**Kick-off: real-time clock module**

Our hobby and teaching customers build projects around microcontrollers that forget the time when switched off. They want a small real-time clock module that the host reads over a two-wire I2C bus. Plan for 50,000 a year.

What it has to do:
- Stay within 2 minutes a year, indoors at 0 to 40 °C.
- Keep time for three years in total with the host switched off.
- Run from 3.3 V or 5 V hosts. Some feed it from a port pin, so it may draw at most 2 mA, even with both bus lines held low.
- Work at 100 kHz on a bus of 100 pF, which covers ordinary jumper leads.

What it has to fit:
- A bay of 33 x 25 mm. Leads may leave over one short side. Height is 9 mm at most from lowest to highest point, with leads plugged in.
- Two M3 screws, 15.2 mm between centres, on spacers at least 3 mm tall. Heads are up to 5.6 mm across. Customers tighten them by hand, with no torque limit.
- Four single jumper sockets in the order ground, supply, clock, data. Housings are 2.54 mm square, side by side, for 0.64 mm square pins, and need 5.5 mm of pin. Each takes up to 3 N to push on.

It must survive a 50 g knock from any side, as when a project falls off a bench.

Factory cost should stay under 5 euros, tested and packed.

We have surface-mount lines that can populate both sides, selective and hand soldering, coating, programming and test benches. Our suppliers cover connectors, cables, moulded cases, stampings, rigid and flexible circuits, batteries and holders, and semiconductors.

# The design

**Two minutes a year picks the clock**

A plain 32,768 Hz crystal with a 20 ppm error drifts 20e-6 x 31.5 million s = 630 s a year. The limit is 120 s. A 5 ppm compensated clock still drifts 158 s. The DS3231SN has its crystal inside, corrects it for temperature and holds 2 ppm from 0 to 40 °C, which is 63 s. Another 1 ppm for first-year ageing makes 95 s. It is a 16-lead package, 10.3 mm long and 10.3 mm over the leads, and it runs from 2.3 to 5.5 V.

**Three years without the host**

The chip typically takes about 1 µA on backup, and 3 µA at its greatest. A capacitor is out: three years at 1 µA is 95 coulombs, or 95 farads if the voltage may fall by 1 V. So the store is a primary lithium cell.

- The CR927 is 9.5 mm across and holds 30 mAh: 30 / 0.001 = 30,000 h, or 3.4 years at typical current. At 3 µA it lasts 1.1 years.
- A 12.5 mm cell of 50 mAh lasts 1.9 years at 3 µA. With the same gaps, it stretches the board to the full 33 mm and still fails the worst chip.
- A 16 mm cell of about 125 mAh would satisfy every chip, but with the same gaps makes the board 36.5 mm long. Closing the whole 2.3 mm gap behind the header still leaves 34.2 mm. Beside the chip it needs 10.3 + 16 = 26.3 mm of a 25 mm bay. Under the board, with tabs, it brings the height to 3.7 + 1.6 + 5.1 = 10.4 mm.

I take the CR927, which falls short with a high-current chip. So before release the DS3231SN must give way to a temperature-compensated clock that draws at most 0.8 x 30 mAh / 26,300 h = 0.9 µA on backup, at its greatest, which leaves a fifth of the cell for self-discharge and weak cells, and still keeps the brief's limits on drift, supply and cost. Whether one part does all this, with ageing counted in the drift, must still be checked.

**Header, chip and cell in a row**

An upright header with 6 mm pins on a 2.5 mm strip already stands 8.5 mm above the board, before the board's own 1.6 mm. The header is therefore right-angled, with its pins over one short side.

The screws would crowd the header and the chip's solder joints at that end. They are 7.6 mm either side of centre, so their heads reach in to 4.8 mm, while the strip reaches out to 5.08 mm and the chip's leads to 5.15 mm. At the other end the round cell leaves two free corners. Each screw centre is 9.3 mm from the cell's axis, which leaves 1.7 mm between a 5.6 mm head and the sleeve.

The board comes to 30 x 22 mm. The bare copper rings under the heads are 5.6 mm across, and stay 0.5 mm from the end and 0.6 mm from the sides.

**Pull-ups between two limits**

With both bus lines low, two 4.7 kΩ pull-ups take 2.1 mA at 5 V, which is over the limit before the chip draws anything. Two of 10 kΩ take 1.0 mA. The chip adds up to 0.65 mA, so I rate the module at 9 mW, or 1.8 mA. The price is a slower bus: at 10.5 kΩ and 100 pF the lines rise in 0.85 x 10,500 x 100 pF = 0.89 µs, where 100 kHz allows 1 µs.

A 100 nF capacitor sits about 5 mm from the chip's supply pin. Its centre is 8.4 mm from the nearest screw, because bending near a screw can crack a ceramic part.

**A board that takes sockets and screws**

FR4, 1.6 mm thick, with two copper layers is enough. The bus lines run underneath, so the ground copper below the chip stays whole.

Four sockets push with 12 N, 3.8 mm above the top face. About mid-thickness that is 12 x 4.6 = 55 N·mm. On the line of the mounting holes 13.2 mm of width remains, so the stress is 55 / (13.2 x 1.6² / 6) = 10 MPa, which is small beside the 300 MPa or more that FR4 bears in bending.

The mounting holes are 3.2 mm and plated. Eight 0.6 mm vias round each one help tie the top and bottom rings together against a screw turned too hard.

**Pins and sockets**

The pins are tinned brass, 0.64 mm square, in a strip of glass-filled PBT. They run 3.8 mm above the board, so a 2.54 mm housing just clears the 2.5 mm strip. Each reaches 6.3 mm past the strip's front face, so a housing that needs 5.5 mm can stop short of it. A 3 N push acts 3.8 mm above the board. With no help from the strip, that is 3 x 3.8 / (0.64³ / 6) = 261 MPa in the pin, which hard-drawn brass bears, as it yields at about 430 MPa. The header's order must still name that temper. The tails stand 1.4 mm below the board, inside the 3 mm spacers.

**Holding the cell without a holder**

A holder is a second part to buy. With the cost aim in mind, I buy the cell with its sleeve and two welded tabs, and solder the tabs to the board. The user then needs an iron to change the cell.

It lies plus face down. The lower tab is flat under the can; the upper one crosses the rim and drops to its own foot. The can is positive right up round the cap, so the upper, negative tab would short it there. The 0.1 mm PVC sleeve lies between them. Two dents in the blade reach down by the same 0.1 mm to the cap for the spot welds. The leg splays 8° away from the can.

Cell, sleeve and tabs weigh about 0.7 g, so a 50 g knock is 0.0007 x 50 x 9.81 = 0.34 N. I estimate 170 MPa in the worse leg. Half-hard stainless strip yields at 470 MPa or more, annealed at about 210, so the order says half-hard.

The cell's plus goes to the chip's backup pin and nowhere else, because a primary cell must never be charged.

**Making 50,000 a year**

The bare board is drilled, plated, etched, masked and routed by a board house. At 22 mm wide it is too narrow for our conveyor, so it comes in panels with rails. The pins overhang by 5.8 mm, so 6 mm stays free in front of each header. All other parts are bought, and all sit on top, so one reflow pass is enough.

1. Print paste; place the chip, resistors and capacitor; reflow and inspect.
2. Drop in the header and solder it from below.
3. Set the cell and solder its two feet briefly by iron. It must never see the reflow oven.
4. Separate the boards, without ultrasonic cleaning, which can crack the crystal.
5. Set the time, cut the power, restore it and read the time back.

**Check against the brief**

- Bay 33 x 25 mm: met, 30 x 22 mm, with the pins over one short side.
- Height 9 mm with leads: met, 1.4 + 1.6 + 5.1 = 8.1 mm.
- Screws and spacers: met, 3.2 mm holes at 15.2 mm; tails 1.4 mm. Tightening by hand with no torque limit: to be tested.
- Sockets: met, 6.3 mm of pin at 2.54 mm pitch, in the order asked; at most about 261 MPa at 3 N, against 430 once the temper is ordered.
- 2 minutes a year at 0 to 40 °C: met in the first year by the chip's rating, 95 s with ageing. Missed in later years at worst, since the crystal goes on ageing: by up to 5 ppm in ten years, which with the 2 ppm makes 221 s. The replacement must stay within 3.8 ppm, ageing included.
- 3.3 V and 5 V hosts, 2 mA: met, 1.8 mA at 5 V.
- 100 kHz at 100 pF: not shown. The bus may have up to 112 pF in all, which leaves 12 pF for the module's own chip and tracks, and the chip may take 10. The tracks must be worked out from the layout; 9.1 kΩ pull-ups would give more room. At 400 kHz the bus may have only 34 pF, so fast buses need very short wires or stronger pull-ups on the host.
- Three years of backup: missed in the worst case. It is 3.4 years at typical current, 1.1 years at the chip's greatest.
- 50 g knock: to be tested.
- 5 euros: not costed; parts, assembly, test and packing must be priced before release.

Two weak spots remain. Only the 0.1 mm sleeve keeps the upper tab off the can. It must be shown to survive soldering and the knock, or get an insulating ring under the blade. The tab sizes also need checking against the cell supplier's drawing before the lands are released. The model still has the DS3231SN, not its replacement, and the unchecked tab sizes.

design.py (build123d, millimetres) builds the pieces and their assembly, and ends with product, the parts list, where each made piece names the folder of its shop programs. Its other words: bodies: what moves as one, the first standing still; joins: how the copies of a body hold; order: each copy with the way it comes from, and how far; stands: false if it is held, hung or bolted down; mounted: what a wall, door or bench holds; part_of: the larger machine; yearly: how many are made in a year; spec: the ratings, loads, sizes and flows of such a product.

FILE: design.py
"""Real-time clock module: a DS3231 on a two-layer board, with a tabbed backup cell and an I2C header."""
from math import radians, tan

from build123d import *


# Board; x and y of every part are measured from its middle
BOARD_L, BOARD_W, BOARD_T, CORNER_R = 30, 22, 1.6, 2
MOUNT_X, MOUNT_PITCH, MOUNT_D, RING_D = 11.7, 15.2, 3.2, 5.6  # clearance holes for M3, ISO 273 fine
RING_VIAS, RING_VIA_R, RING_VIA_D = 8, 2.2, 0.6
STITCH_XS, STITCH_Y = (-11.7, -5.6, 8.3), -10  # tented ground vias along the near edge
PASSIVE_X, CAPACITOR_Y, RESISTOR_YS = 3.35, 7, (-6.2, -8.2)
PAD_W, PAD_HEEL, PAD_TOE = 1.7, 0.6, 0.5  # the cell's lands leave room for a solder fillet at each end

# Chip: 16-lead wide small outline, JEDEC MS-013, pin 1 toward the cell
CHIP_TYPE = "DS3231SN"  # with a compensated crystal, +-2 ppm
CHIP_X, CHIP_L, CHIP_W, CHIP_H = -4.45, 10.3, 7.5, 2.5
STANDOFF, CHIP_DRAFT = 0.2, 7
NOTCH_R, NOTCH_DEPTH = 0.6, 0.3
DOT_AT, DOT_D, DOT_DEPTH = (3.8, 2.2), 0.7, 0.05
LEADS_A_SIDE, LEAD_PITCH, LEAD_SPAN = 8, 1.27, 10.3
LEAD_W, LEAD_T, LEAD_SHOULDER, LEAD_BEND_R = 0.42, 0.25, 0.5, 0.3
LEAD_Z = (STANDOFF + CHIP_H) / 2

# Header: 2.54 pitch, 0.64 square pins, for 0.1 inch jumper sockets
HEADER_X, PINS, PITCH = -13.2, 4, 2.54
STRIP_H, BEAD_CHAMFER = 2.5, 0.55
PIN_W, PIN_RISE, PIN_REACH, PIN_BEND_R = 0.64, 3.8, 7.6, 0.7
PIN_POINT, PIN_POINT_L = 0.17, 0.5
PIN_TAIL, PIN_HOLE_D = 3, 1.1

# Cell, plus face down; it comes from its maker with the sleeve shrunk on and both tabs welded
CELL_TYPE = "CR927"
CELL_X, CELL_D, CELL_H = 6.3, 9.5, 2.7
SHOULDER_R, HEEL_R = 1.2, 0.5
SLEEVE_T, SLEEVE_OPENING = 0.1, 6
GRAIN_GRID, GRAIN_PITCH, GRAIN_D, GRAIN_DEPTH = (9, 8), 0.7, 0.3, 0.04  # the dotted face of the cap

# The cell's tabs; x is measured from its axis
TAB_T = 0.2
TAB_BEND_R, TAB_CORNER_R = 0.3, 0.2
BLADE_W, BLADE_TIP, BLADE_END = 4.6, -4.5, 4.2
CLIP_L, CLIP_W, NECK_R = 1.4, 0.8, 0.7
LEG_W, LEG_X, LEG_SPLAY, FOOT_END = 1, 5.3, 8, 7.5
DIMPLE_PITCH, DIMPLE_D, DIMPLE_H = 3, 0.5, SLEEVE_T  # the dents of the two spot welds on the cap
LEG_Y = (BLADE_W - LEG_W) / 2
LEG_DROP = TAB_T + CELL_H + SLEEVE_T
ANKLE_X = LEG_X + LEG_DROP * tan(radians(LEG_SPLAY))
FOOT_START = ANKLE_X + (TAB_BEND_R + TAB_T / 2) * tan(radians(90 - LEG_SPLAY) / 2)

BOARD_Z = PIN_TAIL - BOARD_T
TOP_Z = BOARD_Z + BOARD_T
MOUNTS = [(MOUNT_X, side * MOUNT_PITCH / 2) for side in (1, -1)]
PIN_YS = [((PINS - 1) / 2 - n) * PITCH for n in range(PINS)]  # GND, VCC, SCL, SDA
LEAD_XS = [CHIP_X + ((LEADS_A_SIDE - 1) / 2 - n) * LEAD_PITCH for n in range(LEADS_A_SIDE)]


def make_board():
    with BuildPart() as board:
        with BuildSketch():
            RectangleRounded(BOARD_L, BOARD_W, CORNER_R)
        extrude(amount=BOARD_T)
        with Locations(*MOUNTS):
            Hole(MOUNT_D / 2)
            with PolarLocations(RING_VIA_R, RING_VIAS):
                Hole(RING_VIA_D / 2)
        with Locations(*[(HEADER_X, y) for y in PIN_YS]):
            Hole(PIN_HOLE_D / 2)
    return board.part


def make_clock_chip():
    with BuildPart() as chip:
        with BuildSketch(Plane.XY.offset(LEAD_Z)):
            Rectangle(CHIP_L, CHIP_W)
        extrude(amount=LEAD_T / 2, both=True)
        for face in chip.faces().filter_by(Plane.XY):
            extrude(face, amount=CHIP_H - LEAD_Z - LEAD_T / 2, taper=CHIP_DRAFT)
        with Locations((CHIP_L / 2 - NOTCH_R / 2, 0, CHIP_H)):
            Hole(NOTCH_R, NOTCH_DEPTH)
        with Locations((*DOT_AT, CHIP_H)):
            Hole(DOT_D / 2, DOT_DEPTH)
    return chip.part


def make_chip_lead():
    with BuildPart() as lead:
        with BuildSketch(Plane.YZ):
            with BuildLine():
                knee = CHIP_W / 2 + LEAD_SHOULDER
                FilletPolyline((CHIP_W / 2, LEAD_Z), (knee, LEAD_Z), (knee, LEAD_T / 2), (LEAD_SPAN / 2, LEAD_T / 2),
                               radius=LEAD_BEND_R)
            trace(line_width=LEAD_T)
        extrude(amount=LEAD_W / 2, both=True)
    return lead.part


def make_header_strip():
    with BuildPart() as strip:
        with BuildSketch(mode=Mode.PRIVATE) as bead:
            Rectangle(PITCH, PITCH)
            chamfer(bead.vertices(), BEAD_CHAMFER)
        with BuildSketch():
            with GridLocations(0, PITCH, 1, PINS):
                add(bead.sketch)
                Rectangle(PIN_W, PIN_W, mode=Mode.SUBTRACT)
        extrude(amount=STRIP_H)
    return strip.part


def make_header_pin():
    with BuildPart() as pin:
        with BuildLine(Plane.XZ):
            FilletPolyline((0, -PIN_TAIL), (0, PIN_RISE), (-PIN_REACH, PIN_RISE), radius=PIN_BEND_R)
        with BuildSketch(Plane.XY.offset(-PIN_TAIL)):
            Rectangle(PIN_W, PIN_W)
        sweep()
        for axis in (Axis.X, Axis.Z):
            end = pin.faces().sort_by(axis)[0]
            chamfer(end.edges(), PIN_POINT, PIN_POINT_L, reference=end)
    return pin.part


def cell_section(skin=0):
    """Half the cell's section, grown by a skin over its side and top."""
    with BuildSketch() as section:
        Rectangle(CELL_D / 2 + skin, CELL_H + skin, align=Align.MIN)
        heel, shoulder = section.vertices().group_by(Axis.X)[-1].sort_by(Axis.Y)
        fillet(shoulder, SHOULDER_R + skin)
        fillet(heel, HEEL_R)
    return section.sketch


def make_coin_cell():
    with BuildPart() as cell:
        with BuildSketch(Plane.XZ):
            add(cell_section())
        revolve(axis=Axis.Z)
        with BuildSketch(Plane.XY.offset(CELL_H)):
            grid = GridLocations(GRAIN_PITCH, GRAIN_PITCH, *GRAIN_GRID).local_locations
            with Locations(*[at for at in grid if at.position.length < (SLEEVE_OPENING - GRAIN_D) / 2]):
                Circle(GRAIN_D / 2)
        extrude(amount=-GRAIN_DEPTH, mode=Mode.SUBTRACT)
    return cell.part


def make_cell_sleeve():
    with BuildPart() as sleeve:
        with BuildSketch(Plane.XZ):
            add(cell_section(SLEEVE_T))
            add(cell_section(), mode=Mode.SUBTRACT)
        revolve(axis=Axis.Z)
        Hole(SLEEVE_OPENING / 2)
        split(bisect_by=Plane.XY.offset(SLEEVE_T))  # it ends round the can's heel
    return sleeve.part


def tab_outline(end):
    """Corners (x, y, radius) of a flat tab whose leg runs along its +y edge as far as end."""
    edge = BLADE_W / 2
    return [(BLADE_TIP, CLIP_W - edge, 0), (BLADE_TIP + CLIP_L, -edge, TAB_CORNER_R),
            (BLADE_END, -edge, TAB_CORNER_R), (BLADE_END, edge - LEG_W, NECK_R),
            (end, edge - LEG_W, TAB_CORNER_R), (end, edge, TAB_CORNER_R),
            (BLADE_TIP + CLIP_L, edge, TAB_CORNER_R), (BLADE_TIP, edge - CLIP_W, 0)]


def tab_plan():
    corners = tab_outline(FOOT_END)
    with BuildSketch() as plan:
        Polygon(*[(x, y) for x, y, _ in corners], align=None)
        for x, y, radius in corners:
            if radius:
                fillet(plan.vertices().sort_by_distance((x, y, 0))[0], radius)
    return plan.sketch


def make_upper_tab():
    with BuildPart() as tab:
        with BuildSketch(Plane.XZ):
            with BuildLine():
                blade, foot = TAB_T / 2, TAB_T / 2 - LEG_DROP
                FilletPolyline((BLADE_TIP, blade), (LEG_X, blade), (ANKLE_X, foot), (FOOT_END, foot),
                               radius=TAB_BEND_R + TAB_T / 2)
            trace(line_width=TAB_T)
        extrude(amount=BLADE_W, both=True)
        with BuildSketch():
            add(tab_plan())
        extrude(amount=LEG_DROP, both=True, mode=Mode.INTERSECT)
        for z, mode in ((0, Mode.ADD), (TAB_T, Mode.SUBTRACT)):
            with Locations((0, 0, z - DIMPLE_H / 2)), GridLocations(DIMPLE_PITCH, 0, 2, 1):
                Cone(DIMPLE_D / 2, DIMPLE_D / 2 + DIMPLE_H, DIMPLE_H, mode=mode)
    return tab.part


def make_lower_tab():
    with BuildPart() as tab:
        with BuildSketch():
            add(tab_plan())  # its blade is like the upper one
            mirror(about=Plane.XZ, mode=Mode.REPLACE)
        extrude(amount=TAB_T, dir=(0, 0, 1))
    return tab.part


if __name__ == "__main__":
    lead, pin = make_chip_lead(), make_header_pin()
    assembly = Compound(children=[
        Location((0, 0, BOARD_Z)) * make_board(),  # Board-1
        Location((CHIP_X, 0, TOP_Z)) * make_clock_chip(),  # Clock chip-1
        *[Location((x, 0, TOP_Z)) * lead for x in LEAD_XS],  # Chip lead
        *[Location((x, 0, TOP_Z), (0, 0, 180)) * lead for x in reversed(LEAD_XS)],  # Chip lead
        Location((HEADER_X, 0, TOP_Z)) * make_header_strip(),  # Header strip-1
        *[Location((HEADER_X, y, TOP_Z)) * pin for y in PIN_YS],  # Header pin
        Location((CELL_X, 0, TOP_Z)) * make_lower_tab(),  # Lower tab-1
        Location((CELL_X, 0, TOP_Z + TAB_T)) * make_coin_cell(),  # Coin cell-1
        Location((CELL_X, 0, TOP_Z + TAB_T)) * make_cell_sleeve(),  # Cell sleeve-1
        Location((CELL_X, 0, TOP_Z + LEG_DROP)) * make_upper_tab(),  # Upper tab-1
    ])

CHIP = f"{CHIP_TYPE} real-time clock, SOIC-16W, 2.3 to 5.5 V"
HEADER = "right-angle pin header 1 x 4, 2.54 pitch"
CELL = f"{CELL_TYPE} lithium coin cell 3 V 30 mAh, sleeved, with half-hard solder tabs for surface mounting"
CHIP_LEADS = [f"Chip lead-{n + 1}" for n in range(2 * LEADS_A_SIDE)]
HEADER_PINS = [f"Header pin-{n + 1}" for n in range(PINS)]
product = {
    "name": "Real-time clock module",
    "yearly": 50000,
    "pieces": {
        "Board": {"folder": "board", "material": "FR4", "finish": "#e8141a plastic"},  # red solder mask on both faces, edges bare
        "Clock chip": {"bought": CHIP, "material": "epoxy", "finish": "#2a2a2c plastic", "grams": 0.4},
        "Chip lead": {"bought": CHIP, "material": "copper", "finish": "tin"},
        "Coin cell": {"bought": CELL, "material": "stainless steel 304", "finish": "stainless steel", "grams": 0.55},
        "Cell sleeve": {"bought": CELL, "material": "PVC", "finish": "#dcc255 plastic"},
        "Upper tab": {"bought": CELL, "material": "stainless steel 304", "finish": "tin"},
        "Lower tab": {"bought": CELL, "material": "stainless steel 304", "finish": "tin"},
        "Header strip": {"bought": HEADER, "material": "PBT-GF30", "finish": "black plastic"},
        "Header pin": {"bought": HEADER, "material": "brass C260", "finish": "tin"},
    },
    "bodies": {"module": ["Board-1"]},
    "joins": [
        ["Upper tab-1", "Board-1", "solder"],  # soft solder, by iron, after reflow; its fillets are not drawn
        ["Lower tab-1", "Board-1", "solder"],
        *[[name, "Board-1", "solder"] for name in CHIP_LEADS + HEADER_PINS],
    ],
    "order": [
        {"put": ["Board-1"]},
        {"put": ["Clock chip-1", *CHIP_LEADS], "from": [0, 0, 1], "travel": 5},  # placed and reflowed in one pass with R1, R2 and C1
        {"put": ["Header strip-1", *HEADER_PINS], "from": [0, 0, 1], "travel": 8},
        {"put": ["Coin cell-1", "Cell sleeve-1", "Upper tab-1", "Lower tab-1"], "from": [0, 0, 1], "travel": 8},
    ],
    "stands": False,
    "mounted": ["Board-1"],  # on the user's two M3 screws and spacers
    "part_of": "microcontroller system",  # it gives the supply; the cell only backs the clock up
    "spec": {
        "volts": 5, "watts": 0.009, "grams": 3.3,  # 3.3 to 5.5 V from the host; power with both bus lines low
        "mates": [["Board-1", f"holes {MOUNT_PITCH}"]],
        "loads": [*[{"on": name, "newtons": 3, "way": [1, 0, 0]} for name in HEADER_PINS],  # a socket pushed on
                  {"on": "Coin cell-1", "newtons": 0.34, "way": [0, 0, 1]}],  # a knock of 50 g
    },
}
